People in small flats want one room cooled in summer and warmed in winter by a quiet unit high on the wall. We need the indoor half of a split wall air conditioner, to work with an existing 2.2 kW outdoor unit. It hangs close under the ceiling, often in a bedroom, where a whining fan would bring complaints. One installer puts it up alone. The user works it by infrared remote, steers the air, and washes the filters without tools, using both hands. It must not drip in a humid room (27 °C, 60 % humidity).

We expect to sell 200,000 a year. This is a low-priced product and cost weighs heavily in every choice, but not against electrical or pressure safety.

| Need | Target or limit |
|---|---|
| Closed size | at most 870 wide, 310 high, 240 mm deep |
| Mass | at most 10 kg |
| Gap to the ceiling | 50 mm, enough for hanging and for filter care |
| Air flow, top speed | at least 7.5 m³/min |
| Refrigerant | R32, design pressure 4.15 MPa |
| Pipe connections | 6.35 mm flare, 7/16-20 UNF; 9.52 mm flare, 5/8-18 UNF |
| Condensate | by gravity, channels falling 1:120 or steeper, into a 16 mm bore hose |
| Air steering | up and down by remote, at least 80°; sideways by hand, at least 25° each way |
| Front, for filter care | opens at least 60° and stays up; lets go at a pull of 10 to 30 N |
| Supply | 100 V, 50/60 Hz, earthed 15 A socket; the outdoor unit is fed through this one |

# The design

Positions are in mm: x from the middle, y forward of the wall, z above the underside.

**What the room and the installer ask**

At 7.5 m³/min the unit moves 7.5 / 60 × 1.2 = 0.15 kg/s of air. Each kilogram must then give up 2.2 / 0.15 = 15 kJ, so the coil needs a large face. The other cases are 4.15 MPa in every tube, up to 10 kg hanging on the wall, 15 A passing through, and water that runs only downhill.

**1. A wide, slow wind from a shallow box**

Three 250 mm axial fans would fit within 870 × 310. They blow square to the wall, though, so they would need air from behind, where there is none, and three motors. I choose one cross-flow wheel, which draws from above and in front and blows from a slot below.

The wheel is 96 mm across and 570 long. At 1,400 rpm its rim runs at 7.0 m/s. With a flow number of 0.37 to 0.43, the flow is 0.37 × 0.57 × 0.096 × 7.0 × 60 = 8.5 m³/min, up to 9.9. On paper that is enough, so I leave 90 mm of the allowed width unused.

**2. A coil folded over the wheel**

The coil has three fin packs, each 84 high and 584 long, or 0.147 m² of face. Stood up flat, it would reach from its foot at z 90 to 342, over the 310 limit. So the packs wrap the wheel, leaning 0, 40 and 135°.

The refrigerant takes one circuit: twelve copper hairpins of 6 × 0.4 tube, joined by brazed bends. Two circuits of 7 mm grooved tube with louvred fins would cool better, but they need a flow divider and more joints. The simple coil loses an estimated 10 to 15 % of capacity, which stays open until you have chosen.

The tightest bend has an 8.24 mm radius. It stretches the outer wall by 3 / 8.24 = 36 % and thins it to about 0.29. The stress there is 4.15 × 5.2 / (2 × 0.29) = 37 MPa, while soft copper breaks at about 200.

**3. Two close gaps that make the wheel pump**

The rear air guide comes within 4.0 mm of the wheel. The comb on the stabilizer, which parts suction from discharge, comes within 3.6. The guide is split at z 72: the upper part belongs to the chassis and the lower part to the drain pan. The pipe tails can therefore go in behind it during assembly.

Blades are unevenly spaced, by up to 2°, to spread the whine. Rubber carries the motor and the far bearing. The motor's rings are squeezed from 4.7 to 4.0 mm, or 15 %.

**4. Water from both sides of the wheel**

The rear pack drips into a gutter falling 1:95 to the left, and a chute leads on to the front pan. The pan falls 1:95 to the right, 7.7 mm over its length, to a spigot for the hose. A tray over the motor catches drips from the return bends. Polystyrene foam lines the pan (4 mm) and backs the air guide and outlet (5 mm), against sweating.

**5. Steering the air**

One HIPS flap, 680 long, closes the slot. A geared stepper turns it 90°, and two acetal supports at its thirds hold it up and stop it at both ends. Behind it stand twelve vanes in two banks. Each bank has a link with a hand tab and swings 30° each way. Foam washers hold the setting.

**6. Hanging it alone**

Screws straight through the back would make the installer hold the whole unit while driving them. So a 0.8 mm steel plate goes up first, with eight screws, and the unit drops onto its tabs after a lift of 14.5 mm. The three upper tabs, 56 wide, can carry it alone. Each bears 27.5 N, 6.4 mm out from the plate. The weight acts about 110 mm from the wall, so the unit also tilts and pulls each tab outward with 82 × 110 / 250 / 3 = 12 N, up to 17 mm above its root. Together that is (27.5 × 6.4 + 12 × 17) / 6.0 mm³ = 63 MPa, against a yield of 140 or more.

**7. A front that opens under a ceiling**

The panel swings 75° about pivots near its top and rests on a stay at 71°, which frees both hands. Its upper corner rises just under 40 mm above the unit, inside the 50 mm gap.

Two catches hold it shut. With release ramps at 45° I estimate that they would let go at 8 to 12 N, too little at the low end. So the ramps stand at 54°. At a friction of 0.3 the pull is then (1.36 + 0.3) / (1 - 0.3 × 1.36) = 2.8 times the force that bends the catches aside, against (1 + 0.3) / (1 - 0.3) = 1.86 times at 45°. That is half as much again, or 12 to 18 N.

The casing is split at z 66.5. The lower half comes off with two screws, so the pipe joints can be reached once the unit hangs. Its underside spans 684 mm between screws. A plain 2.5 mm strip 104 wide (I = 135 mm⁴) would sag wL⁴/384EI = 6 mm even with its ends held stiff. A rib and a rear flange raise I to about 7,400 mm⁴, and the sag falls below 1 mm.

**8. Mains beside water**

The main board sits in a covered flame-retardant ABS box at the right. The 15 A plug comes on a 3 × 2 mm² cord. A four-pole terminal strip behind a 40 × 82 hatch feeds the outdoor unit. The coil has its own earth screw.

**Making 200,000 a year**

- Chassis, frame, under cover, panel, pan, flap, grille and caps: injection-moulded HIPS, cheap and stiff enough. It asks for 0.6° draft, even main walls of 2.2 to 3 (1.2 in the caps) and cored posts.
- Motor cover, drip tray, control box and covers: moulded ABS V0.
- Flap supports, stay and bearing bush: acetal. Vanes, links and filter frames: PP. Window: PC. Button: ABS.
- Wheel: SAN segments, ultrasonically welded, each ring with sockets for the blades before it; the drive end is moulded round a turned aluminium hub.
- Fins: pressed aluminium, with collars that set the 1.5 mm pitch.
- Tubes: bent copper, expanded into the fins, belled and torch-brazed.
- Wall plate and end plates: stamped galvanised steel. Unions: turned brass.
- Foam liners: moulded in open shapes. Mounts: moulded EPDM. Boards: etched and soldered FR4.
- Bought: fan motor, stepper, plug and cord, terminal strip, thermistors, flare nuts, hose, pipe sleeves, screws.

**Order of assembly**

1. Glue the guide insulation into the chassis. Lay in the wheel with bearing and motor; screw on motor cover and drip tray.
2. Lace, expand and braze the coil, add its unions, sleeves and sensors, and mount it over the wheel from the front.
3. Fit the wired control box.
4. Build up the drain pan with liner, outlet insulation, vanes, supports, flap and stepper. Screw it on and push on the hose.
5. Put on the front frame with grille and stay.
6. Put on the under cover with window, button and display board, from below; then its screws and caps.
7. Add wiring cover, filters and panel.

**Check against the brief**

- Size: met, 780 × 280 × 215 closed. The open flap hangs about 4 mm lower.
- Mass: met, 8.4 kg.
- Ceiling gap: met, 14.5 mm for hanging and under 40 for the panel.
- Air flow: to be tested; 8.5 to 9.9 m³/min calculated.
- Working with the 2.2 kW outdoor unit: missed by my estimate, and to be tested in cooling and heating. The single circuit and plain fins are the weak spot: the estimated loss leaves 2.2 × 0.85 to 0.90 = 1.9 to 2.0 kW.
- Pressure: met by calculation, 37 MPa at the thinnest bend.
- Pipe connections: met, both threads and 45° cones. Brazing softens the unions, so whether their necks bear full tightening torque is to be worked out for soft brass, then tested; if they yield, they must be thicker.
- Condensate: met, 1:95 in gutter and pan. The hose leaves the spigot level for a short way before it falls.
- Air steering: travel met, 90° and 30° each way.
- Infrared remote: not shown. The window and boards are drawn, but the receiver and the main board's circuit aren't in the model yet and must be worked out before release.
- Front opening: met, 75°, propped at 71°. The filters then lift 3.5 mm and slide out by hand, without tools.
- Pull on the front: not shown yet. The 12 to 18 N against 10 to 30 rests on my estimate, without tolerances; a first sample must settle the catches' barbs and ramps. Their steep release ramps may wear faster.
- Supply: ratings met by cord (17 A), plug (15 A) and terminals (32 A) if the outdoor unit draws at most 15 - 25 / 100 = 14.75 A; please tell us its rating. Heating of the board at 15 A to be tested.
- Fan whine: to be tested.
- Dripping: to be tested. The bare steel end plates may gather dew in very damp air, and it must reach the pan.
- Cost: not costed; parts, moulds and assembly are still to be priced.

Other trade-offs: pipes can leave through the wall, to the left or downward, but not to the right. The under cover's melt must run about 510 mm, near the 550 I allow for its wall; a filling calculation must confirm that before the mould is cut, or it needs another gate. The underside may creep to about 2 mm of sag. The snap of the links onto their vanes needs trying on first samples.

The model that follows has the simple coil: is 1.9 to 2.0 kW enough for your rooms, or will you pay for two circuits and louvred fins? The flow divider, the tube runs and the added joints would then have to be worked out. We need your answer before release.

design.py (build123d, millimetres) builds the pieces and their assembly, and ends with product, the parts list, where each made piece names the folder of its shop programs. Its other words: bodies: what moves as one, the first standing still; joins: how the copies of a body hold; joints: a tree, each at 0 in the pose drawn; after: joints that move first; holds_by: the pair that keeps a setting, or hand, or load; stops: copies that meet at the end of a range; loops: pins that close a linkage; cables: drawn only; order: each copy with the way it comes from, and how far; show: about six seconds of the product at work; stands: false if it is held, hung or bolted down; mounted: what a wall, door or bench holds; along: threaded on before the wire is fixed; limbs: a latch, tab or flap that bends as part of its piece; yearly: how many are made in a year; spec: the ratings, loads, sizes and flows of such a product. Part 1 of 3:

FILE: design.py
"""Wall-mounted indoor unit of a 2.2 kW split heat pump. The wall is y = 0; sections are (y, z[, corner radius]), from the unit's underside."""
import math
from functools import cache

from build123d import *

WALL, DRAFT = 2.5, 0.6
LEAN = math.tan(math.radians(DRAFT))
FALL = 1 / 95  # of gutter and drain pan
PILOT, SMALL_PILOT = 2.8, 2.3  # for ST3.5 and ST2.9 screws

# Front frame, under cover, panel, intake grille and filters
HALF, TOP, RIM, FRONT = 390, 280, -0.5, -208
FRAME_WALL = 3  # the frame fills from one sprue
CREASE = (-205, 66.5)
SEAM = CREASE[1]  # between frame and under cover
BELLY = [(0, 0), (-143, 8.4, 70), (-179, 31, 110), CREASE]
PANEL_FACE = [(-215, 82), (-215, 237, 4), (-171, 278)]
PROFILE = BELLY + [(FRONT, 81), (FRONT, 237, 4), (-164, TOP - 164 * LEAN, 8), (0, TOP)]
PANEL_WALL, PANEL_RIM = 2.4, 6.5
OUTLET, LIP = 343, -104  # half width and rear edge of the outlet
RETURN_DEEP, RETURN_T = 8, 1.8  # the outlet's side walls
LAP_OFF, LAP_Y, LAP_Z = (FRAME_WALL + 0.2, FRAME_WALL + 2), (-201, -100), (-4, 5)  # the under cover's lip inside the frame, about the seam
COVER_HOOK_Y, COVER_HOOK_Z, COVER_BARB = (LAP_Y[1] - 16, LAP_Y[1]), 86, 0.7
FRAME_SCREWS = [(-360, 92), (360, 92)]
KNOCKOUT_T, KNOCKOUT_Y, KNOCKOUT_X, KNOCKOUT_Z = 1.2, -58, (225, 285), (13, 60)  # for piping downward or to the left
RIB_HALF = 340  # a rib and a rear flange carry the underside from cheek to cheek, clear of the knock-out
BELLY_RIBS = [((-RIB_HALF, RIB_HALF), (-64.5, -63.5), 28), ((-RIB_HALF, KNOCKOUT_X[0] - 2), (RIM - WALL, 0), 18)]  # xs, ys at the tip, z of the tip
HEADER, HEADER_Z = -200, (72, 90)  # the set-back strip over the flap
INTAKE_X, INTAKE_HALF, INTAKE_REAR, INTAKE_DEEP, SILL = -42, 303, -14, 10, 100
FILTER_BED = [(HEADER, SILL), (HEADER, TOP - INTAKE_DEEP + HEADER * LEAN, 70), (INTAKE_REAR, TOP - INTAKE_DEEP + INTAKE_REAR * LEAN)]
FILTER_W, FILTER_OFF, FILTER_T, MESH_T, FILTER_TABS, FILTER_TILT = 292, 149, 2, 0.3, (-80, 80), 45
GRILLE_DEEP, GRILLE_HOOK_X, GRILLE_HOOKS = 147, 299.5, ((-20, 1), (-100, -1))
HINGE_X, HINGE, HINGE_PIN, PANEL_OPEN, HINGE_STOP = 371, (-155, 269), 6, 75, -151
STAY_X, STAY_AT, STAY_L, STAY_T, STAY_PIN, STAY_RIB_Z = 293, (-205.5, 228), 116, 4, 3.5, 119
STAY_GRIP, STAY_UP, STAY_SET, PANEL_SET = 0.08, 120, 113, 71  # the stay meets the lifted panel, which is then let down onto it
CATCH_X, CATCH_Z, CATCH_Y, CATCH_W, CATCH_BARB = 371, 120, -196, 12, 0.7
TOP_HOOKS = (-300, -120, 120, 300)
HATCH_X, HATCH_Z, HATCH_W, HATCH_H, HATCH_SCREW = 351, 189, 40, 82, 48
CAP_X, CAP_W, CAP_DEEP, CAP_T, CAP_SEAT, CAP_PAD = (-349, 326), 57, 45, 1.2, 4.6, 6.3
CAP_SCREWS, CAP_LEG = [(-358, -12), (326, -12)], (21, -7)
BELLY_SLOPE = math.degrees(math.atan2(BELLY[1][1], -BELLY[1][0]))

# Display on the right cheek, as (x, z)
WINDOW_X, WINDOW_Z = (349, 382), (28.5, 42.3)
LAMPS, LAMP_D, BUTTON, BUTTON_D = [(356.5, 57.5), (374.5, 57.5)], 2.5, (375, 49.5), 6
DISPLAY_Y, DISPLAY_X, DISPLAY_Z, DISPLAY_SCREWS = -160, (350, 382.5), (29, 69), [(355, 65), (376, 65)]
RECEIVER, DISPLAY_PLUG, HOOD_Z = (365.5, 40), (367, 33), 70.2
BOARD_T, SWITCH_H, SWITCH_TRAVEL, BUTTON_SEAT, BUTTON_PLAY = 1.6, 5, 0.25, -183, 0.4

# Chassis and wall plate
BACK, TRAY_HALF, TRAY_Z, TRAY_DEEP = -4, 386.5, (9.5, TOP - FRAME_WALL - 0.4), 26
DUCT = (-343, 247)  # the two end walls
DUCT_X, DUCT_FRONT, RIB_TIP, LEDGE_Z = sum(DUCT) / 2, -116, 1.8, 111
SCROLL = [(-68, 171), (-37, 147, 60), (-37, 77.5, 85), (LIP, 10.5)]
GUIDE_JOINT, INSULATION = 72, 5  # below the joint the air guide belongs to the drain pan, so that the pipe tails go in behind it
GUTTER_Y, GUTTER_Z, GUTTER_TOP, GUTTER_SLOPE = -48.6, 157.5, 178.4, 4
CHUTE_X, CHUTE_END = (-364, -350), -159
HOOK_STEP, HOOK_L = 7, 20
HOOKS = [(x, 245, 56) for x in (-280, -40, 200)] + [(x, 116, 20) for x in (-364, 281)]  # x, z, width: the upper ones carry, the lower ones keep the foot on the wall
PLATE_T, PLATE_X, PLATE_Z, PLATE_BEAM, PLATE_LEG = 0.8, (-380, 297), (84, 272), 190, 60
PLATE_RIBS, RIB_H = [(sum(PLATE_X) / 2 + x, z, 190, 8) for x in (-215, 0, 215) for z in (202, 228)] + [(-342, 140, 8, 80), (259, 140, 8, 80)], 3
PLATE_SLOT, PLATE_SLOTS = (12, 4.5), [(x, 256) for x in range(-320, 241, 80)] + [(-364, 160), (281, 160)]
WALL_SCREWS = [slot for slot in PLATE_SLOTS if any(math.dist(slot, hook[:2]) < 50 for hook in HOOKS)]

# Fan, bearing and motor
FAN, FAN_D, FAN_RIGHT = (-100, 130), 96, 240
SEGMENTS, SEGMENT, RING_T, RING_BORE = 10, 57, 2.2, 68
BLADES, BLADE_ARC, BLADE_T, BLADE_SINK, STAGGER = 35, [(36, -0.1), (42.3, 1.4), (46.3, 7)], 2.1, 0.8, 5
HUB_D, HUB_L, HUB_BOSS, HUB_GROOVE, SET_SCREW_Z, SHAFT_D, FAN_PIN, PIN_SUNK = 18, 22, 8, 3, 15, 8, 4, 6
MOUNT_X, MOUNT_SEAT, BUSH_D = -338.5, 20, 10
MOTOR_X, MOTOR_D, MOTOR_L, MOTOR_NOSE, CRADLE, CRADLE_D, MOTOR_EARS = 281, 76, 42, 32, 25, 40, 49
DRIP_X, DRIP_Y, DRIP_SLOPE, DRIP_EAR = (249.5, 272), (CHUTE_END, -28), 4, 2.4

# Coil
TUBE_D, TUBE_WALL = 6, 0.4
TUBE_PITCH, ROW_PITCH, ROW_TUBES = 21, 12.7, 4
FINS, FIN_PITCH, FIN_T, FIN_BORE = 390, 1.5, 0.15, TUBE_D + 0.25
SLAB_L, SLAB_W, PACK = ROW_TUBES * TUBE_PITCH, 2 * ROW_PITCH, (FINS - 1) * FIN_PITCH + FIN_T
SLAB_FOOT, SLAB_LEANS, SLAB_GAP = (-158, 90), (0, 40, 135), 0.3
HOLES = [(TUBE_PITCH * (k + 0.25 + row / 2), ROW_PITCH * (row + 0.5)) for row in (0, 1) for k in range(ROW_TUBES)]
END_T, END_REAR, END_FLANGE, END_SCREW, END_SCREW_Z, EARTH_Z, END_HOLE = 0.8, -20, 42, 34, (212, 246), 229, 4.3
PACK_X = (DUCT_X - PACK / 2, DUCT_X + PACK / 2)
STUB, BELL, BELL_BORE, EXPANDED, BEND_LEG = 10, 6, TUBE_D + 0.1, FIN_BORE + 0.03, 12
MOUTH = PACK_X[1] + END_T + STUB
RISER_X, PIPE_R, SLEEVE_T, SLEEVE_GRIP, SLEEVE_SHORT = 320, 16, 5, 0.15, 20
GAS_D, GAS_WALL, GAS_Z, LIQUID_TAIL, LIQUID_TOP = 8, 0.5, 34, (-17, 56), 222
LIQUID_END, GAS_END = RISER_X - 440, RISER_X - 380
UNIONS = {"liquid": dict(pipe=TUBE_D, flats=14, thread=11.11, pitch=1.27, bore=4.8, nut=17, nut_bore=6.5),  # 6.35 flare, 45 degrees, 7/16-20 UNF
          "gas": dict(pipe=GAS_D, flats=18, thread=15.88, pitch=1.411, bore=7, nut=22, nut_bore=9.7)}  # 9.52 flare, 45 degrees, 5/8-18 UNF
UNION_L, UNION_HEX, UNION_RELIEF, UNION_SOCKET = 25, 9, 3, 7

# Drain pan, flap and side vanes
PAN_X, PAN_Y, PAN_RIM, PAN_LOW = (-376, 374), (-196, -149), 105, 72
TONGUE = [(-150, PAN_RIM), (-124, 79)]
CHEEK_X, EAR_Y, EAR_FOOT, PAN_SCREWS = 347, -84, 18, [(-358, 68), (358, 26), (358, 52)]
CHEEK_T, GUIDE_REAR, LINER_T = 1.9, -44.5, 4
FENCE_X, FENCE_FOOT, FENCE_TOP = 252, 50, [(-108, TONGUE[1][1]), (-110, PAN_RIM)]  # closes the fan's right end; the air spreads under it
SPIGOT, HOSE_BORE = (360, 81.2), 16  # the spigot takes 16 mm drain hose
FLAP_HALF, FLAP_T, FLAP_EDGES, FLAP_TILT = 340, 2.2, (-49.5, 41), 38.5
PIVOT, FLAP_PIN, FLAP_OPEN, LUG_X = (-163, 37), 5, 90, (-114, 114)
HANGER_X, HANGER_YS, HANGER_TOP = 7, (-189.5, -157), 67.5
SUPPORT_SCREWS = [(x + HANGER_X, y) for x in LUG_X for y in HANGER_YS]
STEPPER_X, STEPPER_OFFSET, STEPPER_EARS = -354.8, 8, 35
VANES, VANE_PITCH, VANE_AT, VANE_PIN, CRANK, CRANK_Z, CRANK_PIN, VANE_SWING = 6, 48, (-75, 46.7), 5, 32, 8, 3.5, 30
VANE_SEAT, VANE_BARB_W, VANE_GAP, FOAM_T = 7.5, 3.6, 1.3, 2  # a foam washer, squeezed in the gap under each vane, keeps the setting
BANK_W, BANK_PITCH = 297.4, 299.7  # clear between the links' stops
BANK_X = [DUCT_X + s * BANK_PITCH / 2 for s in (-1, 1)]
VANE_X = [(k - (VANES - 1) / 2) * VANE_PITCH for k in range(VANES)]
VANE_SPOTS = [bank + x for bank in BANK_X for x in VANE_X]

# Control box
BOX_X, BOX_Y, BOX_Z, BOX_WALL = (331, 372), (-176, -21), (112, 250), 2.2
BOX_EARS, BOX_EAR_Y, BOX_POSTS = [(352, 104), (352, 258)], -21.3, [(-165, 239), (-32, 123)]
MAIN_AT, MAIN_SIZE, MAIN_HOLES = (341.5, -89, 192), (122, 104), [(y, z) for y in (-56, 56) for z in (-47, 47)]
CORD_D, CORE_D = 8.5, 3  # VCTF 3 x 2 mm2 (JIS C 3306), 17 A: it feeds the outdoor unit too
CLAMP_AT, STRIP_Y, STRIP_Z, CORD_Y, LEADS_Y, SENSOR_SLOT_Z = (-70, 124), -184, 195, -58, -120, 141
CLAMP_BORE, LINK_BORE, LINK_CLAMP_AT, POLES = 0.9 * CORD_D, 10, (338, 154), [HATCH_X + x for x in (-15, -5, 5, 15)]  # live, neutral, signal, earth
CORD_X, LOOM = MAIN_AT[0] + 1.2 + CLAMP_BORE / 2, (-191, 108.5)
SENSOR_D, SENSOR_L, COIL_SENSOR_Z, AIR_SENSOR, GROMMET_HOLE = 6, 24, 150, (-190, 150), 8
MAINS_IN, OUTDOOR_OUT = (30, -44), (-52, 26)  # terminals on the main board
HEADERS = {"display": (-40, -46), "stepper": (-21, -46), "fan": (-4, -46), "coil": (-56, -32), "air": (-56, -22)}
PLUG = (454, 64)

FLAP_AT = Location((0, *PIVOT), (-FLAP_TILT, 0, 0))
TOP_AT = Location((INTAKE_X, INTAKE_REAR, TOP + INTAKE_REAR * LEAN), (DRAFT, 0, 0))
X, Y, Z = Vector(1, 0, 0), Vector(0, 1, 0), Vector(0, 0, 1)
FOOT = (Align.CENTER, Align.CENTER, Align.MIN)


def outline(points, plane=Plane.YZ):
    face = Face(Wire.make_polygon([p[:2] for p in points]))
    for p in points:
        if len(p) == 3 and p[2] > 0:
            face = face.fillet_2d(p[2], [face.vertices().sort_by_distance(p[:2])[0]])
    return plane * face


def inset(points, d):
    """The section d to the right of an open one."""
    ways = [(Vector(b[:2]) - Vector(a[:2])).normalized() for a, b in zip(points, points[1:])]
    out = []
    for p, u, v in zip(points, ways[:1] + ways, ways + ways[-1:]):
        q = Vector(p[:2]) + (u + v).cross(Z) * (d / (1 + u.dot(v)))
        out.append((q.X, q.Y, *(r + d * math.copysign(1, u.cross(v).Z) for r in p[2:])))
    return out


def band(points, d0, d1):
    return inset(points, d0) + inset(points, d1)[::-1]


def across(points, x0=-400, x1=400):
    """A section drawn out along the unit."""
    return Solid.extrude(outline(points, Plane.YZ.offset(x0)), X * (x1 - x0))


def block(xs, ys, zs):
    return Solid.make_box(*(abs(b - a) for a, b in (xs, ys, zs)), Plane(origin=(min(xs), min(ys), min(zs))))


def drafted(xs, ys, zs, axis, grow=1, r=0):
    """A block that has its sizes at the first of its two values along the axis, and widens (grow 1) or narrows (-1) by the draft toward the second."""
    spans = [xs, ys, zs]
    k = "xyz".index(axis)
    ends = []
    for level in spans[k]:
        more = grow * LEAN * abs(level - spans[k][0])
        (a0, a1), (b0, b1) = [(min(s) - more, max(s) + more) for s in (spans[(k + 1) % 3], spans[(k + 2) % 3])]
        corners = [(a, b, *[r + more] * bool(r)) for a, b in ((a0, b0), (a1, b0), (a1, b1), (a0, b1))]
        ends.append(outline(corners, (Plane.YZ, Plane.ZX, Plane.XY)[k].offset(level)))
    if r:
        return Solid.make_loft([e.outer_wire() for e in ends], ruled=True)
    pairs = [list(zip(v, v[1:] + v[:1])) for v in ([edge @ 0 for edge in e.outer_wire().order_edges()] for e in ends)]
    return Solid(Shell(ends + [Face(Wire.make_polygon([a, b, d, c])) for (a, b), (c, d) in zip(*pairs)]))


def about(middle, size):
    return middle - size / 2, middle + size / 2


def rib(points, x, axis, tip, root, t=RIB_TIP):
    """A wall across the unit at x, t thick at its tip and drafted toward its root."""
    wide = (-400, 400)
    return across(points, x - 5, x + 5) & drafted(about(x, t), *((tip, root), wide)[::1 if axis == "y" else -1], axis)


def cone(start, way, length, d, grow=1):
    return Solid.make_cone(d / 2, d / 2 + grow * LEAN * length, length, Plane(start, z_dir=way))


def rod(start, way, length, d):
    return Solid.make_cylinder(d / 2, length, Plane(start, z_dir=way))


def boss(top, way, height, d=8, pilot=PILOT, deep=12):
    """Adds a screw boss from its top toward its root."""
    add(cone(top, way, height, d))
    add(rod(top, way, deep, pilot), mode=Mode.SUBTRACT)


def post(top, way, height):
    """Adds a tall boss, cored out from behind."""
    boss(top, way, height, d=11)
    add(cone(Vector(top) + way * 9, way, height, 7.4), mode=Mode.SUBTRACT)


def plan(d=0):
    """The drafted sides of frame and panel."""
    return drafted((d - HALF, HALF - d), (RIM + bool(d), -230), (-20, 300), "y", -1)


@cache
def frame_body(d):
    """Frame and under cover as one solid (d = 0), or the room inside a wall of d."""
    recess = [(-225, SILL - 0.5), *FILTER_BED, (INTAKE_REAR, 290)]
    with BuildPart() as body:
        add(across(inset(PROFILE, d)) & plan(d))
        if not d:
            fillet([e for e in body.edges() if min(abs((e @ t).X) for t in (0, 1)) > HALF - 5 and e.center().Y < RIM - 1], 3)
        add(across(inset(recess, d) + [(-225, 290)]) & drafted(about(INTAKE_X, 2 * (INTAKE_HALF + d)), (0, -230), (0, 300), "y"), mode=Mode.SUBTRACT)
        add(drafted((-OUTLET - d, OUTLET + d), (HEADER + d, -230), (40, HEADER_Z[1] + d), "y"), mode=Mode.SUBTRACT)
    return body.part


def outlet():
    return drafted((1 - OUTLET, OUTLET - 1), (LIP, -230), (-10, HEADER_Z[0] - 1), "y")


def hinge_slot(x):
    return drafted(about(x, 3.4), (HINGE_STOP, -215), (253, 290), "y")


def tab_windows():
    return [block(about(INTAKE_X + s * FILTER_OFF + x, 24), (-196, -203), (SILL - 4, SILL + 5)) for s in (-1, 1) for x in FILTER_TABS]


def window_hole(play=0):
    return drafted(about(sum(WINDOW_X) / 2, WINDOW_X[1] - WINDOW_X[0] - play), (-165, -200), about(sum(WINDOW_Z) / 2, WINDOW_Z[1] - WINDOW_Z[0] - play - 0.3), "y")


def cap_outline(x, grow):
    w, y = CAP_W / 2 + grow, -CAP_DEEP - grow
    return outline([(x - w, 0), (x - w, y, 9 + grow), (x + w, y, 9 + grow), (x + w, 0)], Plane.XY.offset(-2))


def cord_notch():
    return drafted((HALF - 5, HALF + 1), (-15, 1), (3.5, 4 + CORD_D), "y")


def along_seam(zs, ys=(-230, 5)):
    """All that lies between two heights over the seam, which rises toward the wall by the draft."""
    return across([(y, SEAM + z + LEAN * (y - CREASE[0])) for y, z in zip((*ys, *ys[::-1]), (zs[0], zs[0], zs[1], zs[1]))])


def casing(room, zs):
    """The wall round a room, on one side of the seam, with the outlet."""
    with BuildPart() as wall:
        add(frame_body(0))
        add([room, outlet(), block((-400, 400), (CREASE[0] + 0.6, -220), about(SEAM, 1))], mode=Mode.SUBTRACT)
        add(along_seam(zs), mode=Mode.INTERSECT)
    return wall.part


def hook_grooves():
    """In the frame's sides, for the under cover's barbs."""
    return plan(FRAME_WALL - COVER_BARB - 0.2) & drafted((-400, 400), (COVER_HOOK_Y[0] - 3, 1), (COVER_HOOK_Z - 0.1, COVER_HOOK_Z + 5), "y")


def stay_channel():
    y, z = STAY_AT
    return drafted(about(STAY_X, STAY_T + 0.6), (y + STAY_T / 2, FRONT - 1), (z - STAY_L - 4, z + 5), "y")


def stay_window():
    """Behind the stay's pin."""
    y, z = STAY_AT
    return drafted(about(STAY_X, STAY_T + 0.7), (y, y + 6), about(z, 10.1), "y")


def make_front_frame():
    with BuildPart() as frame:
        add(casing(frame_body(FRAME_WALL), (0, TOP)))
        for middle in (INTAKE_X - FILTER_OFF, INTAKE_X + FILTER_OFF):  # the grid under each filter
            for xs in (about(middle - 70, 132), about(middle + 70, 132)):
                add([block(xs, ys, (255, 275)) for ys in ((-24, -72), (-78, -126))], mode=Mode.SUBTRACT)
                add([drafted(xs, (-140, -215), zs, "y") for zs in ((110, 178), (186, 252))], mode=Mode.SUBTRACT)
            add([drafted(about(middle + x, 20), (-203, -205.5), (SILL - 2, SILL + 3), "y", -1) for x in FILTER_TABS])
        add(tab_windows(), mode=Mode.SUBTRACT)
        add([TOP_AT * block(about(s * GRILLE_HOOK_X, 4.6), (y + way * 0.8, y - way * 1.8), (-5, -14)) for s in (-1, 1) for y, way in GRILLE_HOOKS], mode=Mode.SUBTRACT)
        add([block(about(x, 31), (BACK + 0.05, BACK - 4), (TOP - 4, TOP + 1)) for x in TOP_HOOKS], mode=Mode.SUBTRACT)
        for s in (-1, 1):  # panel hinge and catch
            add(drafted(about(s * HINGE_X, 8.6), (HINGE_STOP + 3, -200), (259, 290), "y") & across(inset(PROFILE, 1)))
            add([hinge_slot(s * HINGE_X), drafted(about(s * HINGE_X, 3.4), (HINGE_STOP, -140), (250, TOP - 4.8), "y", 0)], mode=Mode.SUBTRACT)
            add(rod((s * HINGE_X - 3, *HINGE), X, 6, HINGE_PIN))
            add(drafted(about(s * (CATCH_X + 1), 2), (CATCH_Y + 0.2, FRONT + 1), about(CATCH_Z, CATCH_W + 4), "y"))
            add(block((s * (CATCH_X - 0.1), s * (CATCH_X - 4.5)), (FRONT - 1, FRONT + 4), about(CATCH_Z + 2, CATCH_W + 10)), mode=Mode.SUBTRACT)
        add(block(about(HATCH_X, HATCH_W), (FRONT - 1, FRONT + 4), about(HATCH_Z, HATCH_H)), mode=Mode.SUBTRACT)
        add(cone((HATCH_X, FRONT + 1, HATCH_Z - HATCH_SCREW), Y, 8, 6.5, -1))
        add(rod((HATCH_X, FRONT, HATCH_Z - HATCH_SCREW), Y, 10, SMALL_PILOT), mode=Mode.SUBTRACT)
        y, z = STAY_AT
        add(drafted(about(STAY_X, STAY_T + 4.6), (y + STAY_T / 2 + 2, FRONT + 1), (z - STAY_L - 6, z + 7), "y"))
        add([stay_channel(), stay_window()], mode=Mode.SUBTRACT)
        add(rod((STAY_X - STAY_T, y, z), X, 2 * STAY_T, STAY_PIN))
        add([hook_grooves(), *[rod((x, FRONT, z), Y, FRAME_WALL, 3.2) for x, z in FRAME_SCREWS]], mode=Mode.SUBTRACT)
    return frame.part


def inside_lap():
    return plan(LAP_OFF[1]) & block((-400, 400), (1, LAP_Y[0] + LAP_OFF[1] - LAP_OFF[0]), (0, TOP))

@cache
def cover_room():
    """The room in the under cover, less the outlet's side walls and with the knock-outs' thin places."""
    half = OUTLET - 1 + RETURN_T
    returns = drafted((-half, half), (LIP, -230), (-10, SEAM + 5), "y") - across(inset(PROFILE, RETURN_DEEP))
    side = plan(KNOCKOUT_T) & block((-400, 5 - HALF), (1, KNOCKOUT_Y), KNOCKOUT_Z)
    bottom = across(inset(PROFILE, KNOCKOUT_T), *KNOCKOUT_X) & block(KNOCKOUT_X, (1, KNOCKOUT_Y), (0, 10))
    return frame_body(WALL) - returns + [side, bottom]

def make_under_cover():
    """The cheeks and the underside."""
    with BuildPart() as cover:
        add(casing(cover_room(), (-TOP, 0)))
        root = plan(1) & along_seam((LAP_Z[0], 0), (-230, LAP_Y[1])) & across(inset(PROFILE, 1))
        lap = plan(LAP_OFF[0]) & (along_seam((0, LAP_Z[1]), LAP_Y) + along_seam((0, COVER_HOOK_Z + 3 - SEAM), COVER_HOOK_Y))
        add([piece - inside_lap() - block(about(0, 2 * OUTLET + 8), (0, -230), (0, TOP)) for piece in (root, lap)])
        tip = HALF + LEAN * COVER_HOOK_Y[1] - FRAME_WALL + COVER_BARB
        barb = [(-1.7, 0), (0, 0), (0, 0.5), (-1.1, 3.8), (-1.7, 3.8)]
        for s in (-1, 1):
            section = outline([(s * (tip + x), COVER_HOOK_Z + z) for x, z in barb], Plane.XZ.offset(-COVER_HOOK_Y[1]))
            add(Solid.extrude(section, Vector(-s * LEAN, -1, 0) * (COVER_HOOK_Y[1] - COVER_HOOK_Y[0])))
        add([drafted(xs, ys, (z, 0), "z") & plan() & across(inset(PROFILE, 1)) for xs, ys, z in BELLY_RIBS])
        for x, (screw_x, screw_y) in zip(CAP_X, CAP_SCREWS):
            add(drafted(about(x, CAP_W + 5), (RIM, -100), (-5, CAP_PAD), "y") & across(inset(PROFILE, 1)))
            extrude(cap_outline(x, 0.3), CAP_SEAT + 2, dir=Z, taper=DRAFT, mode=Mode.SUBTRACT)
            add(rod((screw_x, screw_y, 0), Z, 10, 3.2), mode=Mode.SUBTRACT)
            add([block((x + s * (CAP_LEG[0] - 1.5), x + s * (CAP_LEG[0] + 0.5)), about(CAP_LEG[1], 6), (0, 10)) for s in (-1, 1)], mode=Mode.SUBTRACT)
        add(window_hole(), mode=Mode.SUBTRACT)
        add([cone((x, -185, z), -Y, 20, LAMP_D) for x, z in LAMPS], mode=Mode.SUBTRACT)
        add(cone((BUTTON[0], -180, BUTTON[1]), -Y, 20, BUTTON_D + 0.2), mode=Mode.SUBTRACT)
        board, behind = DISPLAY_Y - BOARD_T, across(inset(PROFILE, 1.5)) & block((0, HALF - 6), (0, LAP_Y[0] + 1), (0, TOP))
        add(drafted((DISPLAY_X[0] - 0.3, HALF), (DISPLAY_Y + 8, -210), about(HOOD_Z, 1.3), "y") & behind)  # keeps drips off the display board
        for x, z in DISPLAY_SCREWS:
            add([cone((x, board, z), -Y, 45, 5.8) & behind, drafted(about(x, 4), (board, -210), (z, HOOD_Z - 0.3), "y") & behind])
            add(cone((x, board, z), -Y, 10, SMALL_PILOT + 0.1, -1), mode=Mode.SUBTRACT)
        add(cord_notch(), mode=Mode.SUBTRACT)
    return cover.part


def make_front_panel():
    y, z = HINGE
    (face, low), (_, high) = PANEL_FACE[0], PANEL_FACE[-1]
    edge, root = face + PANEL_RIM, face + 1
    with BuildPart() as panel:
        add(across([(face, low + 0.1), *PANEL_FACE[1:], *[(p[0] + PANEL_RIM, *p[1:]) for p in [(PANEL_FACE[-1][0], high + 0.1), PANEL_FACE[1], PANEL_FACE[0]]]]) & plan())
        fillet(panel.faces().filter_by(lambda f: f.normal_at().Y < -0.5).edges().filter_by(lambda e: abs(e.center().X) > HALF - 5 or not 200 < e.center().Z < 250), 1.5)
        add(across(inset(PANEL_FACE, PANEL_WALL) + [(-150, high), (-150, low)]) & drafted(about(0, 2 * HALF - 9), (-150, -220), (low + 1.6, high - 2), "y", -1), mode=Mode.SUBTRACT)
        for s in (-1, 1):  # pivot clips and catches
            arm = rib([(y + 3.5, z - 5.4), (y + 3.5, z + 5.4), (-180, z + 5.7), (-200, 255), (y - 6, z - 6)], s * HINGE_X, "y", y + 4, face, 2.2)
            add(arm & across(inset(PANEL_FACE, 1) + [(-140, high), (-140, low)]))
            add(rod((s * HINGE_X - 3, y, z), X, 6, HINGE_PIN + 0.2), mode=Mode.SUBTRACT)
            add(drafted(about(s * HINGE_X, 8), (y, y + 5), about(z, HINGE_PIN - 0.4), "y"), mode=Mode.SUBTRACT)
            add(drafted(about(s * HINGE_X, 8), (y - 14, y), about(z, 2), "y"), mode=Mode.SUBTRACT)
            tongue = [(-1.9, root), (CATCH_BARB, root), (CATCH_BARB, edge + 0.1), (-0.2, edge + 0.1), (-0.2, CATCH_Y + 0.24), (CATCH_BARB, CATCH_Y + 0.9), (CATCH_BARB - 1.4, CATCH_Y + 5), (-1.65, CATCH_Y + 5)]  # its release ramp stands at 54 degrees
            add(Solid.extrude(outline([(s * (CATCH_X + x), y) for x, y in tongue], Plane.XY), Z * TOP) & drafted((-400, 400), (root, -180), about(CATCH_Z, CATCH_W), "y", -1))
        add(drafted(about(STAY_X, 20), (face + PANEL_WALL + 4, root), (STAY_RIB_Z - 1.4, STAY_RIB_Z), "y"))  # takes the stay's tip
    return panel.part


def make_panel_stay():  # hangs in a channel of the frame, and is swung up to prop the panel
    with BuildPart() as stay:
        with BuildSketch(Plane.YZ):
            SlotCenterPoint((0, -STAY_L / 2), (0, -STAY_L), STAY_T)
            Circle(STAY_PIN)
            with Locations((-2, 25 - STAY_L)):
                SlotOverall(8, 3)  # finger tab
            Circle((STAY_PIN - STAY_GRIP) / 2, mode=Mode.SUBTRACT)  # the open eye grips its pin
            Rectangle(STAY_PIN, STAY_PIN - 0.7, align=(Align.MIN, Align.CENTER), mode=Mode.SUBTRACT)
        extrude(amount=STAY_T / 2, both=True)
    return stay.part


def grille_windows(floor):
    """Over the barbs of its four hooks."""
    return [block(about(s * GRILLE_HOOK_X, 4.4), (y + way * 0.48, y + way * 2.4), (1, floor)) for s in (-1, 1) for y, way in GRILLE_HOOKS]


def make_intake_grille():
    half, foot = INTAKE_HALF - 0.2, -INTAKE_DEEP
    with BuildPart() as grille:
        with BuildSketch():
            with Locations((0, -0.4 - GRILLE_DEEP / 2)):
                RectangleRounded(2 * half, GRILLE_DEEP, 1)
                with GridLocations(74, 12.3, 8, 11):
                    RectangleRounded(68, 9, 1.5, mode=Mode.SUBTRACT)
        extrude(amount=-WALL)
        add([drafted(about(x, 1.6), ys, (foot, -1), "z") for x, ys in ((0, (-4, -112)), (-GRILLE_HOOK_X, (-28, -92)), (GRILLE_HOOK_X, (-28, -92)))])
        catch = foot - FRAME_WALL - 0.1
        for x in (-GRILLE_HOOK_X, GRILLE_HOOK_X):
            for y, way in GRILLE_HOOKS:
                hook = [(-0.6, -1), (0.48, -1), (0.6, catch), (1.4, catch), (1.4, catch - 0.6), (0.2, catch - 3), (-0.45, catch - 3)]
                add(across([(y + way * a, z) for a, z in hook]) & drafted(about(x, 4), (-200, 0), (-1, -20), "z", -1))
        add(grille_windows(-WALL), mode=Mode.SUBTRACT)
    return grille.part


def filter_band(d0, d1, width):
    return across(band([(HEADER, SILL), FILTER_BED[1], (INTAKE_REAR - 4, FILTER_BED[2][1] - 4 * LEAN)], -d0, -d1), *about(0, width))


def make_filter_frame():
    with BuildPart() as frame:
        add(filter_band(MESH_T, MESH_T + FILTER_T, FILTER_W))
        window = drafted(about(0, 65), about(54, 42), (195, 310), "z")
        add([Rot(FILTER_TILT, 0, 0) * place * window for place in GridLocations(71, 47.5, 4, 5).local_locations], mode=Mode.SUBTRACT)
        add(across([(HEADER - 1, SILL), (HEADER - 7.5, SILL), (HEADER - 7.5, SILL + 2), (HEADER - 1, SILL + 2)], -15, 15))  # pull tab
    return frame.part


def make_filter_mesh():
    with BuildPart() as mesh:
        add(filter_band(0, MESH_T, FILTER_W))
    return mesh.part


def make_wiring_cover():
    with BuildPart() as cover:
        with BuildSketch():
            with Locations((0, -4)):
                RectangleRounded(HATCH_W + 8, HATCH_H + 18, 3)
            with Locations((0, -HATCH_SCREW)):
                Circle(1.6, mode=Mode.SUBTRACT)
        extrude(amount=1.8)
        with BuildSketch():
            RectangleRounded(HATCH_W - 0.5, HATCH_H - 0.5, 2)
            RectangleRounded(HATCH_W - 3, HATCH_H - 3, 1, mode=Mode.SUBTRACT)
        extrude(amount=-WALL)
    return cover.part


def make_screw_cap():
    slope = math.tan(math.radians(BELLY_SLOPE))
    under = [(RIM, -RIM * slope), (-50, 50 * slope)]
    with BuildPart() as cap:
        extrude(cap_outline(0, 0), 10, dir=Z)
        add(across(band(under, 0, CAP_T)), mode=Mode.INTERSECT)
        add([rod((s * CAP_W / 2, 10 - CAP_DEEP, -1), Z, 8, 4) for s in (-1, 1)], mode=Mode.SUBTRACT)  # prying notches
        for s in (-1, 1):
            add(block(about(s * 24.5, 1), (-2, -32), (0, CAP_SEAT)) & across(band(under, 0.5, 6)))
            catch = CAP_PAD + 0.2
            leg = [(-0.6, 1), (0.45, 1), (0.4, catch), (1, catch), (0.2, catch + 1.8), (-0.5, catch + 1.8)]
            add(Solid.extrude(outline([(s * (CAP_LEG[0] + x), z) for x, z in leg], Plane.XZ), -Y * 20) & drafted((-40, 40), about(CAP_LEG[1], 5), (0, 10), "z", -1))
    return cap.part


def make_display_window():
    """Receiver window and the two lamp lenses, in one smoked moulding."""
    board = DISPLAY_Y - BOARD_T
    with BuildPart() as window:
        add(across(band(PROFILE, WALL, WALL + 1.5)) & drafted((WINDOW_X[0] - 2, WINDOW_X[1] + 2), (-150, -210), (WINDOW_Z[0] - 1, LAMPS[0][1] + 4), "y", -1))
        add(across(band(PROFILE, 0, WALL)) & window_hole(0.3) & drafted(about(sum(WINDOW_X) / 2, 32.8), (-165, -200), about(sum(WINDOW_Z) / 2, 13.3), "y", -1))
        for x, z in LAMPS:
            add(cone((x, -200, z), Y, 8, LAMP_D - 0.25) & across(inset(PROFILE, 0)))
            add(cone((x, board - 1.5, z), -Y, 36, 3) & across(inset(PROFILE, WALL)))
        for x in (DISPLAY_X[0] + 2, DISPLAY_X[1] - 2.5):  # legs on the board
            add(cone((x, board, 44), -Y, 30, 2.4) & across(inset(PROFILE, WALL)))
        add(cone((BUTTON[0], BUTTON_SEAT - BUTTON_PLAY, BUTTON[1]), -Y, 14, 9.5) & across(inset(PROFILE, WALL)))  # the play keeps tolerances from holding the switch down
        add(cone((BUTTON[0], BUTTON_SEAT, BUTTON[1]), -Y, 20, BUTTON_D + 0.3), mode=Mode.SUBTRACT)
    return window.part


def make_button():
    reach = DISPLAY_Y - BOARD_T - SWITCH_H - BUTTON_SEAT
    with BuildPart() as button:
        add(cone((0, 0, 0), Z, 10.5, BUTTON_D, -1))
        fillet(button.edges().sort_by(Axis.Z)[-1], 1.5)
        add(rod((0, 0, 0), -Z, 1.2, 8))
        add(cone((0, 0, 0), -Z, reach, 3.6, -1))
    return button.part


def scroll_front(d):
    """All that lies in front of the rear air guide, from d inside its wall."""
    return inset(SCROLL, -d) + [(LIP - 40, 0), (LIP - 40, SCROLL[0][1])]


def gutter_section(lift, t, y):
    """The gutter's floor at its low end, from the back wall to y."""
    rise = math.tan(math.radians(GUTTER_SLOPE))
    return band([(BACK - 1, GUTTER_Z + (BACK - 1 - GUTTER_Y) * rise), (y, GUTTER_Z + (y - GUTTER_Y) * rise)], lift, lift - t)


def hook_windows():
    """For the wall plate's hooks."""
    return [block(about(x, w + 3), (0, BACK - 4), (z - 15, z + HOOK_STEP)) for x, z, w in HOOKS]


def behind_scroll():
    """The room between air guide and wall, up to the gutter's floor."""
    floor = gutter_section(-WALL / 2, 1, GUTTER_Y)
    above = Solid.extrude(outline([(10, floor[0][1] + 1), floor[1], (GUTTER_Y, FAN[1]), (LIP, FAN[1]), (LIP, TOP), (10, TOP)], Plane.YZ.offset(CHUTE_X[0] - 20)), (700, 0, 700 * FALL))
    return across(inset(SCROLL, -WALL) + [(SCROLL[-1][0], -50), (50, -50), (50, SCROLL[0][1])]) - above


def pipe_recess():
    return behind_scroll() & drafted((DUCT[0] - 0.4, DUCT[1] + 0.4), (0, -120), (-60, TOP), "y", -1)


def chute_window():
    return block((CHUTE_X[0] - 0.5, DUCT[0] - 2.4), (0, BACK - 4), (144, GUTTER_Z + 1.5))


def ear(z):
    """Half the thickness of the drain pan's drafted ears, under a screw's head."""
    return 1.1 + LEAN * (z + 4 - EAR_FOOT)


def make_chassis():
    (low, high), (fan_y, fan_z), floor = TRAY_Z, FAN, BACK - WALL
    with BuildPart() as chassis:
        add(drafted((-TRAY_HALF, TRAY_HALF), (BACK, BACK - TRAY_DEEP), (low, 300), "y", -1) & across([(0, 0), (0, high), (floor, high), (floor - 4, 262), (-40, 250), (-40, 0)]))
        add(drafted(about(0, 2 * (TRAY_HALF - 2.8)), (floor, -40), (low + 2.8, 300), "y"), mode=Mode.SUBTRACT)
        add(across([(floor + 1, high), (floor, high), (floor - 1.3, GUTTER_Z), (floor + 1, GUTTER_Z)], CHUTE_X[0] - 3, DUCT[1] + 6))
        add([across([(BACK, high - 1), (BACK, high + 1.2), (BACK - 0.5, high + 1.2), (floor, high), (floor, high - 1)], *about(x, 30)) for x in TOP_HOOKS])
        add([rod((SPIGOT[0] - 1, 0, 73), -Y, -floor, 26), *hook_windows(), chute_window()], mode=Mode.SUBTRACT)
        add(drafted((-400, -380), (floor, -40), KNOCKOUT_Z, "y"), mode=Mode.SUBTRACT)  # for piping to the left
        add(drafted((366, 395), (0, -40), (0, low + 3), "y"), mode=Mode.SUBTRACT)  # the cord passes under this corner
        add(across(band(SCROLL, 0, -WALL), *DUCT))
        for x, slot in zip(DUCT, (MOUNT_SEAT, SHAFT_D + 4)):  # end walls
            add(rib(inset(SCROLL, -WALL) + [(DUCT_FRONT, 24), (DUCT_FRONT, SCROLL[0][1] - 3)], x, "y", DUCT_FRONT, 0))
            add(rib([(BACK, low), (LIP, low + 1.2), (LIP, TOP), (BACK, TOP)], x, "y", DUCT_FRONT, 0) & behind_scroll())
            add([rod((x - 3, *FAN), X, 6, slot), drafted(about(x, 6), (fan_y, -130), about(fan_z, slot), "y")], mode=Mode.SUBTRACT)
            ledge = drafted((x, x - math.copysign(4.6, x)), (DUCT_FRONT, 0), (LEDGE_Z - 2.2, LEDGE_Z - 0.15), "y")  # carries the coil's end plate
            add(ledge & across(scroll_front(1)))
        add(pipe_recess(), mode=Mode.SUBTRACT)
        add(drafted((DUCT[0] - 2.4, DUCT[0] - 1.5), (BACK, GUTTER_Y), (143, GUTTER_Z - 1), "y"))
        for xs, foot in (((DUCT[0] - 3, RISER_X - 6), 0), ((DUCT[1], CHEEK_X), GAS_Z - 12)):  # the tails swing back through here to the wall's 65 mm hole
            add(block(xs, (0, -130), (foot, GUIDE_JOINT + 0.2)), mode=Mode.SUBTRACT)
        length = DUCT[1] + 1 - CHUTE_X[0]  # rear gutter, and its chute to the drain pan
        extrude(outline(gutter_section(0, WALL, GUTTER_Y + 1), Plane.YZ.offset(CHUTE_X[0])), length, dir=(1, 0, FALL))
        for x, foot in ((CHUTE_X[1] - 1, 156), (DUCT[0], 153.5)):
            add(across([(GUTTER_Y - 1.2, 156), (GUTTER_Y - 0.9, GUTTER_TOP), (GUTTER_Y + 1.1, GUTTER_TOP), (GUTTER_Y + 1.4, foot)], x, DUCT[1] + 1))
        add(rib([(BACK - 1, GUTTER_Z + 8.5), (BACK - 1, GUTTER_TOP), (GUTTER_Y, GUTTER_TOP), (GUTTER_Y, GUTTER_Z + 5.5)], DUCT[1], "z", GUTTER_TOP, 150))
        add(across(gutter_section(0, WALL, CHUTE_END), *CHUTE_X) & drafted(CHUTE_X, (0, -200), (140, 180), "z", -1))
        for x, start in zip((CHUTE_X[0] + 1, CHUTE_X[1] - 1), (0, GUTTER_Y)):
            add(rib(gutter_section(9, 9 + WALL, CHUTE_END), x, "z", 170, 140) & block((-400, 400), (start, -200), (0, TOP)))
        for s in (-1, 1):  # motor cradle
            add(rib([(floor + 1, fan_z - 32), (fan_y, fan_z - 27), (fan_y, fan_z + 27), (floor + 1, fan_z + 32)], MOTOR_X + s * CRADLE, "y", fan_y, 0))
            post((MOTOR_X, fan_y, fan_z + s * MOTOR_EARS), Y, BACK - fan_y)
        add(rod((MOTOR_X - 30, *FAN), X, 60, CRADLE_D), mode=Mode.SUBTRACT)
        (left, left_z), (right, z0), (_, z1) = PAN_SCREWS  # the drain pan's posts and their webs
        add(rib([(floor + 1, left_z), (EAR_Y + 3, left_z), (EAR_Y + 3, left_z + 5), (floor + 1, left_z + 28)], left, "y", EAR_Y, 0))
        add(drafted(about(right, RIB_TIP), (EAR_Y + 3, floor + 1), (z0, z1), "y"))
        for x, z in PAN_SCREWS:
            add(drafted((x, math.copysign(TRAY_HALF - 2, x)), (-28, floor + 1), about(z, RIB_TIP), "y"))
            post((x, EAR_Y + ear(z), z), Y, BACK - EAR_Y - ear(z))
        for x in (PACK_X[0] - END_SCREW, PACK_X[1] + END_SCREW):
            for z in END_SCREW_Z:
                boss((x, END_REAR, z), Y, BACK - END_REAR, deep=14)
        for x, z in BOX_EARS:
            boss((x, BOX_EAR_Y, z), Y, BACK - BOX_EAR_Y, deep=14)
        for x, y in CAP_SCREWS:
            add(cone((x, y, CAP_PAD + 0.15), Z, 12, 7))
            add(drafted(about(x, 7), (y, floor + 1), (low + 1, CAP_PAD + 12.1), "y", 0))
            add(rod((x, y, 0), Z, CAP_PAD + 10, SMALL_PILOT), mode=Mode.SUBTRACT)
    return chassis.part


def behind_guide(d):
    """The room behind the air guide and under the gutter, from d off their backs."""
    rear, front = gutter_section(-WALL - d, 1, GUTTER_Y - 10)[:2]
    below = Solid.extrude(outline([(BACK + 40, rear[1]), rear, front, (front[0], 20), (BACK + 40, 20)], Plane.YZ.offset(CHUTE_X[0] - 30)), (700, 0, 700 * FALL))
    return below.translate((0, 0, -30 * FALL)) - across(scroll_front(WALL + d))


def make_guide_insulation():  # keeps the cold air guide and gutter from sweating
    with BuildPart() as foam:
        add(behind_guide(0) & block((DUCT[0] + 1, DUCT[1] - 1), (BACK - 2, -100), (GUIDE_JOINT + 0.2, TOP)))
        add([behind_guide(INSULATION), block(DUCT, (GUTTER_Y + 1.5, -100), (FAN[1], TOP))], mode=Mode.SUBTRACT)
    return foam.part


def plate_outline():
    (x0, x1), (z0, z1) = PLATE_X, PLATE_Z
    return [(x, z, 5) for x, z in ((x0, z0), (x0 + PLATE_LEG, z0), (x0 + PLATE_LEG, PLATE_BEAM), (x1 - PLATE_LEG, PLATE_BEAM), (x1 - PLATE_LEG, z0), (x1, z0), (x1, z1), (x0, z1))]

def make_wall_plate():
    t = PLATE_T
    with BuildPart() as plate:
        with BuildSketch():
            add(outline(plate_outline(), Plane.XY))
            with Locations(PLATE_SLOTS):
                SlotCenterToCenter(*PLATE_SLOT, mode=Mode.SUBTRACT)
            for x, z, w in HOOKS:
                with Locations((x, z + HOOK_L / 2)):
                    Rectangle(w, HOOK_L, mode=Mode.SUBTRACT)
        extrude(amount=t)
        for level, mode in ((t, Mode.ADD), (0, Mode.SUBTRACT)):  # pressed ribs
            with BuildSketch(Plane.XY.offset(level)):
                for x, z, w, h in PLATE_RIBS:
                    with Locations((x, z)):
                        RectangleRounded(w + 2 * RIB_H, h + 2 * RIB_H, 2 + RIB_H)
            extrude(amount=RIB_H, taper=45, mode=mode)
        for x, z, w in HOOKS:
            tab = [(z + along, t / 2 + out) for along, out in ((-1, 0), (0, 0), (HOOK_STEP, HOOK_STEP), (HOOK_L - HOOK_STEP * (math.sqrt(2) - 1), HOOK_STEP))]
            add(across(band(tab, -t / 2, t / 2), *about(x, w)))
    return plate.part


def blade_angles(turn=0):
    """Unevenly spaced, against whine."""
    return [turn + k * 360 / BLADES + 2 * math.sin(6 * math.pi * k / BLADES) for k in range(BLADES)]

def blade(t):
    arc = Edge.make_three_point_arc(*BLADE_ARC)
    with BuildSketch() as section:
        with BuildLine():
            sides = [ThreePointArc(*[arc @ k + (arc % k).cross(Z) * s * t / 2 for k in (0, 0.5, 1)]) for s in (1, -1)]
            for k in (0, 1):
                Line(sides[0] @ k, sides[1] @ k)
        make_face()
    return section.face()


def add_blades(angles):
    one = extrude(Pos(0, 0, RING_T) * blade(BLADE_T), SEGMENT + BLADE_SINK - RING_T, dir=Z, taper=DRAFT, mode=Mode.PRIVATE)
    add([Rot(0, 0, a) * one for a in angles])


def add_ring(bore):
    """A ring with sockets for the blade tips of the segment before it."""
    add(rod((0, 0, 0), Z, RING_T, FAN_D) - rod((0, 0, 0), Z, RING_T, bore))
    socket = Solid.extrude(offset(blade(BLADE_T), 0.05 - LEAN * (SEGMENT - RING_T), kind=Kind.INTERSECTION, mode=Mode.PRIVATE).face(), Z * BLADE_SINK)
    add([Rot(0, 0, a) * socket for a in blade_angles(-STAGGER)], mode=Mode.SUBTRACT)


def make_fan_segment():
    with BuildPart() as segment:
        add_ring(RING_BORE)
        add_blades(blade_angles())
    return segment.part


def make_fan_drive_end():
    with BuildPart() as end:
        add(rod((0, 0, 0), Z, RING_T, FAN_D))
        add(cone((0, 0, HUB_BOSS), -Z, HUB_BOSS, HUB_D + 6))
        add(hub_body(), mode=Mode.SUBTRACT)
        add_blades([a for k, a in enumerate(blade_angles()) if k not in (0, BLADES // 2)])  # one blade is left out for the set screw's key, and the opposite one for balance
    return end.part


def make_fan_end_disc():
    with BuildPart() as disc:
        add_ring(FAN_PIN)
        add(cone((0, 0, 1), -Z, 9, 9, -1))
        add(cone((0, 0, 1), Z, 5.5, 9, -1))
        add(Pos(0, 0, -PIN_SUNK) * make_fan_pin(), mode=Mode.SUBTRACT)
    return disc.part


def hub_body():
    return rod((0, 0, 0), Z, HUB_L, HUB_D) - (rod((0, 0, HUB_GROOVE), Z, 2, HUB_D) - rod((0, 0, HUB_GROOVE), Z, 2, HUB_D - 2))


def make_fan_hub():  # knurled where the disc is moulded on
    with BuildPart() as hub:
        add(hub_body())
        add([rod((0, 0, 0), Z, HUB_L, SHAFT_D), rod((0, 0, SET_SCREW_Z), X, HUB_D, 4)], mode=Mode.SUBTRACT)
    return hub.part


def turned(*points):
    with BuildPart() as piece:
        revolve(outline(points, Plane.XZ), Axis.Z)
    return piece.part


def make_bearing_mount():
    bore, seat, flange = BUSH_D / 2 - 0.2, MOUNT_SEAT / 2 + 0.3, MOUNT_SEAT / 2 + 3
    return turned((bore, 0), (flange, 0), (flange, 1.3), (seat, 1.3), (seat, 5.7), (flange, 5.7), (flange, 9), (bore, 9))


def make_bearing_bush():
    bore, r = FAN_PIN / 2 + 0.08, BUSH_D / 2
    return turned((bore + 10.5 * LEAN, -1.5), (r + 2, -1.5), (r + 2, 0), (r, 0), (r - 9 * LEAN, 9), (bore, 9))


def make_motor_ring():
    bore, seat = MOTOR_NOSE / 2 - 0.2, CRADLE_D / 2 + 0.5
    return turned((bore, 0), (seat + 3, 0), (seat + 3, 3.1), (seat, 3.1), (seat, 8), (bore, 8))


def make_motor_cover():
    r = MOTOR_D / 2 + 3
    with BuildPart() as cover:
        add(rod((-30, 0, 0), X, 60, 2 * (r + WALL)) & drafted(about(0, 2 * CRADLE + 2.2), (0, -50), (-60, 60), "y", -1))
        with BuildSketch(Plane.XZ):
            SlotCenterToCenter(2 * MOTOR_EARS, 12, rotation=90)
            with GridLocations(0, 2 * MOTOR_EARS, 1, 2):
                Circle(1.9, mode=Mode.SUBTRACT)
        extrude(amount=WALL)
        add(rod((-30, 0, 0), X, 60, 2 * r) & drafted(about(0, 2 * CRADLE - 1.6), (0, -50), (-60, 60), "y", -1), mode=Mode.SUBTRACT)
        add(rod((-30, 0, 0), X, 60, CRADLE_D), mode=Mode.SUBTRACT)
    return cover.part


def drip_line(ys=DRIP_Y):
    """The drip tray's underside, which lies on the motor cover."""
    slope = math.radians(DRIP_SLOPE)
    return [(y, FAN[1] + (MOTOR_D / 2 + 3 + WALL) / math.cos(slope) + (y - FAN[0]) * math.tan(slope)) for y in ys]


def make_drip_tray():  # leads what drips off the return bends past the motor into the drain pan
    (x0, x1), (front, rear), screw_z, ear_y = DRIP_X, DRIP_Y, FAN[1] + MOTOR_EARS, FAN[0] - WALL - DRIP_EAR / 2
    foot = drip_line()[0][1]
    with BuildPart() as tray:
        add(across(band(drip_line((front - 9, rear + 9)), 0, -5.5)) & drafted(DRIP_X, DRIP_Y, (foot, 190), "z", -1))
        add(across(band(drip_line((front - 9, rear + 9)), -1.8, -7)) & drafted((x0 + 1.8, x1 - 1.8), (front - 9, rear - 1.8), (foot, 190), "z"), mode=Mode.SUBTRACT)
        add(block(DRIP_X, (front, front + 1.5), (foot - 2.5, foot + 0.1)))  # drip edge
        add(drafted((x1 - 1.2, MOTOR_X + 6), about(ear_y, DRIP_EAR), (screw_z - 6, screw_z + 5), "z", -1) & across(band(drip_line(), 0, -20)))
        add([rod((MOTOR_X, FAN[0], screw_z), -Y, 6, 3.8), drafted(about(MOTOR_X, 3.8), about(ear_y, 6), (screw_z, 190), "z")], mode=Mode.SUBTRACT)
    return tray.part


def make_fan_motor():
    r, nose, end = MOTOR_D / 2, MOTOR_NOSE / 2, MOTOR_L / 2
    return turned((0, -end - 8), (nose, -end - 8), (nose, -end), (r, -end, 5), (r, end, 5), (nose, end), (nose, end + 8), (4.05, end + 8), (4.05, -end), (0, -end))


def make_fan_motor_shaft():
    tip = MOTOR_X - FAN_RIGHT + HUB_L
    with BuildPart() as shaft:
        add(rod((0, 0, tip), -Z, tip + MOTOR_L / 2 - 0.1, SHAFT_D - 0.02))
        add(block((3, 5), (-4, 4), (tip - 14, tip)), mode=Mode.SUBTRACT)
    return shaft.part


def slab_planes():
    """Each fin pack's place: x along its length, y outward, z along the tubes."""
    start, planes = Vector(PACK_X[0], *SLAB_FOOT), []
    for lean in SLAB_LEANS:
        planes.append(Plane(start, x_dir=Z.rotate(Axis.X, -lean), z_dir=X))
        start = planes[-1].from_local_coords((SLAB_L + SLAB_GAP, 0))
    return planes


SLABS = slab_planes()


def on_slab(slab, spot, x=MOUTH):
    return SLABS[slab].from_local_coords((*spot, x - PACK_X[0]))


def make_fin_pack():  # plain fins without louvres
    with BuildSketch() as collars:
        with Locations(HOLES):
            Circle(FIN_BORE / 2 + FIN_T)
    with BuildPart() as pair:
        with Locations((0, 0, 0), (0, 0, FIN_PITCH)):
            Box(SLAB_L, SLAB_W, FIN_T, align=Align.MIN)
        extrude(collars.sketch, FIN_PITCH)
        add([rod((*hole, 0), Z, 2 * FIN_PITCH, FIN_BORE) for hole in HOLES], mode=Mode.SUBTRACT)
    # one fin's faces are repeated along the stack
    under, *faces, over = (pair.faces() - pair.faces().filter_by(GeomType.CYLINDER).sort_by(SortBy.AREA)[-len(HOLES):]).sort_by(Axis.Z)
    rims = [f for f in faces if f.center().Z < FIN_T * 0.9]
    cell = [f for f in faces if f not in rims]
    bores = [Face.extrude(Edge.make_circle(FIN_BORE / 2, Plane(origin=hole)), Z * PACK) for hole in HOLES]
    return Solid(Shell([under, *rims, *bores, Pos(0, 0, (FINS - 2) * FIN_PITCH) * over] + [Pos(0, 0, k * FIN_PITCH) * f for k in range(FINS - 1) for f in cell]))


def tube(path, d=TUBE_D, wall=TUBE_WALL):
    with BuildPart() as piece:
        with BuildSketch(Plane(path @ 0, z_dir=path % 0)):
            Circle(d / 2)
            Circle(d / 2 - wall, mode=Mode.SUBTRACT)
        sweep(path=path)
    return piece.part


def u_bend(span, leg):
    with BuildLine(Plane.XZ) as path:
        Line((0, 0), (0, leg))
        ThreePointArc((0, leg), (span / 2, leg + span / 2), (span, leg))
        Line((span, leg), (span, 0))
    return tube(path.wire())


HAIRPIN_LEG = MOUTH - CHUTE_X[1] + 5  # the bends drip into the chute


def make_hairpin():  # its legs are expanded into the fins and belled after lacing
    def ring(outside, z):
        """The tube's two radii where it is widened, with its section's area kept."""
        return (outside / 2, z), (math.sqrt(outside ** 2 / 4 - TUBE_WALL * (TUBE_D - TUBE_WALL)), z)

    bell = math.sqrt(BELL_BORE ** 2 + 4 * TUBE_WALL * (TUBE_D - TUBE_WALL))
    outer, inner = zip(ring(bell, 0), ring(bell, BELL), ring(EXPANDED, BELL + 1.5), ring(EXPANDED, HAIRPIN_LEG - 1.5), ring(TUBE_D, HAIRPIN_LEG - 0.5))
    leg = turned(*outer, *inner[::-1])
    with BuildPart() as hairpin:
        add(Pos(0, 0, HAIRPIN_LEG - 0.5) * u_bend(TUBE_PITCH, 0.5))
        add([leg, Pos(TUBE_PITCH, 0, 0) * leg])
    return hairpin.part


# One circuit zigzags through the three packs, from the front one's foot to the rear one's
RETURNS = [(on_slab(s, HOLES[a]), on_slab(s, HOLES[b])) for s in range(3) for a, b in ((1, 4), (5, 2), (3, 6))]
CROSSINGS = [(on_slab(s, HOLES[-1]), on_slab(s + 1, HOLES[0])) for s in range(2)]
INLET, EXIT = on_slab(0, HOLES[0]), on_slab(2, HOLES[-1])
LIQUID_PATH = [INLET - X * BELL, (RISER_X, INLET.Y, INLET.Z), (RISER_X, INLET.Y, LIQUID_TOP), (RISER_X, LIQUID_TAIL[0], LIQUID_TOP), (RISER_X, *LIQUID_TAIL), (LIQUID_END, *LIQUID_TAIL)]
GAS_PATH = [EXIT - X * BELL, (RISER_X, EXIT.Y, EXIT.Z), (RISER_X, EXIT.Y, GAS_Z), (GAS_END, EXIT.Y, GAS_Z)]


def make_return_bend(ends=RETURNS[0]):
    return u_bend((ends[1] - ends[0]).length, BEND_LEG)


def make_front_crossover():
    return make_return_bend(CROSSINGS[0])


def make_top_crossover():
    return make_return_bend(CROSSINGS[1])


def pipe(corners, d, wall):
    with BuildLine() as path:
        FilletPolyline(*corners, radius=PIPE_R)
    return tube(path.wire(), d, wall)
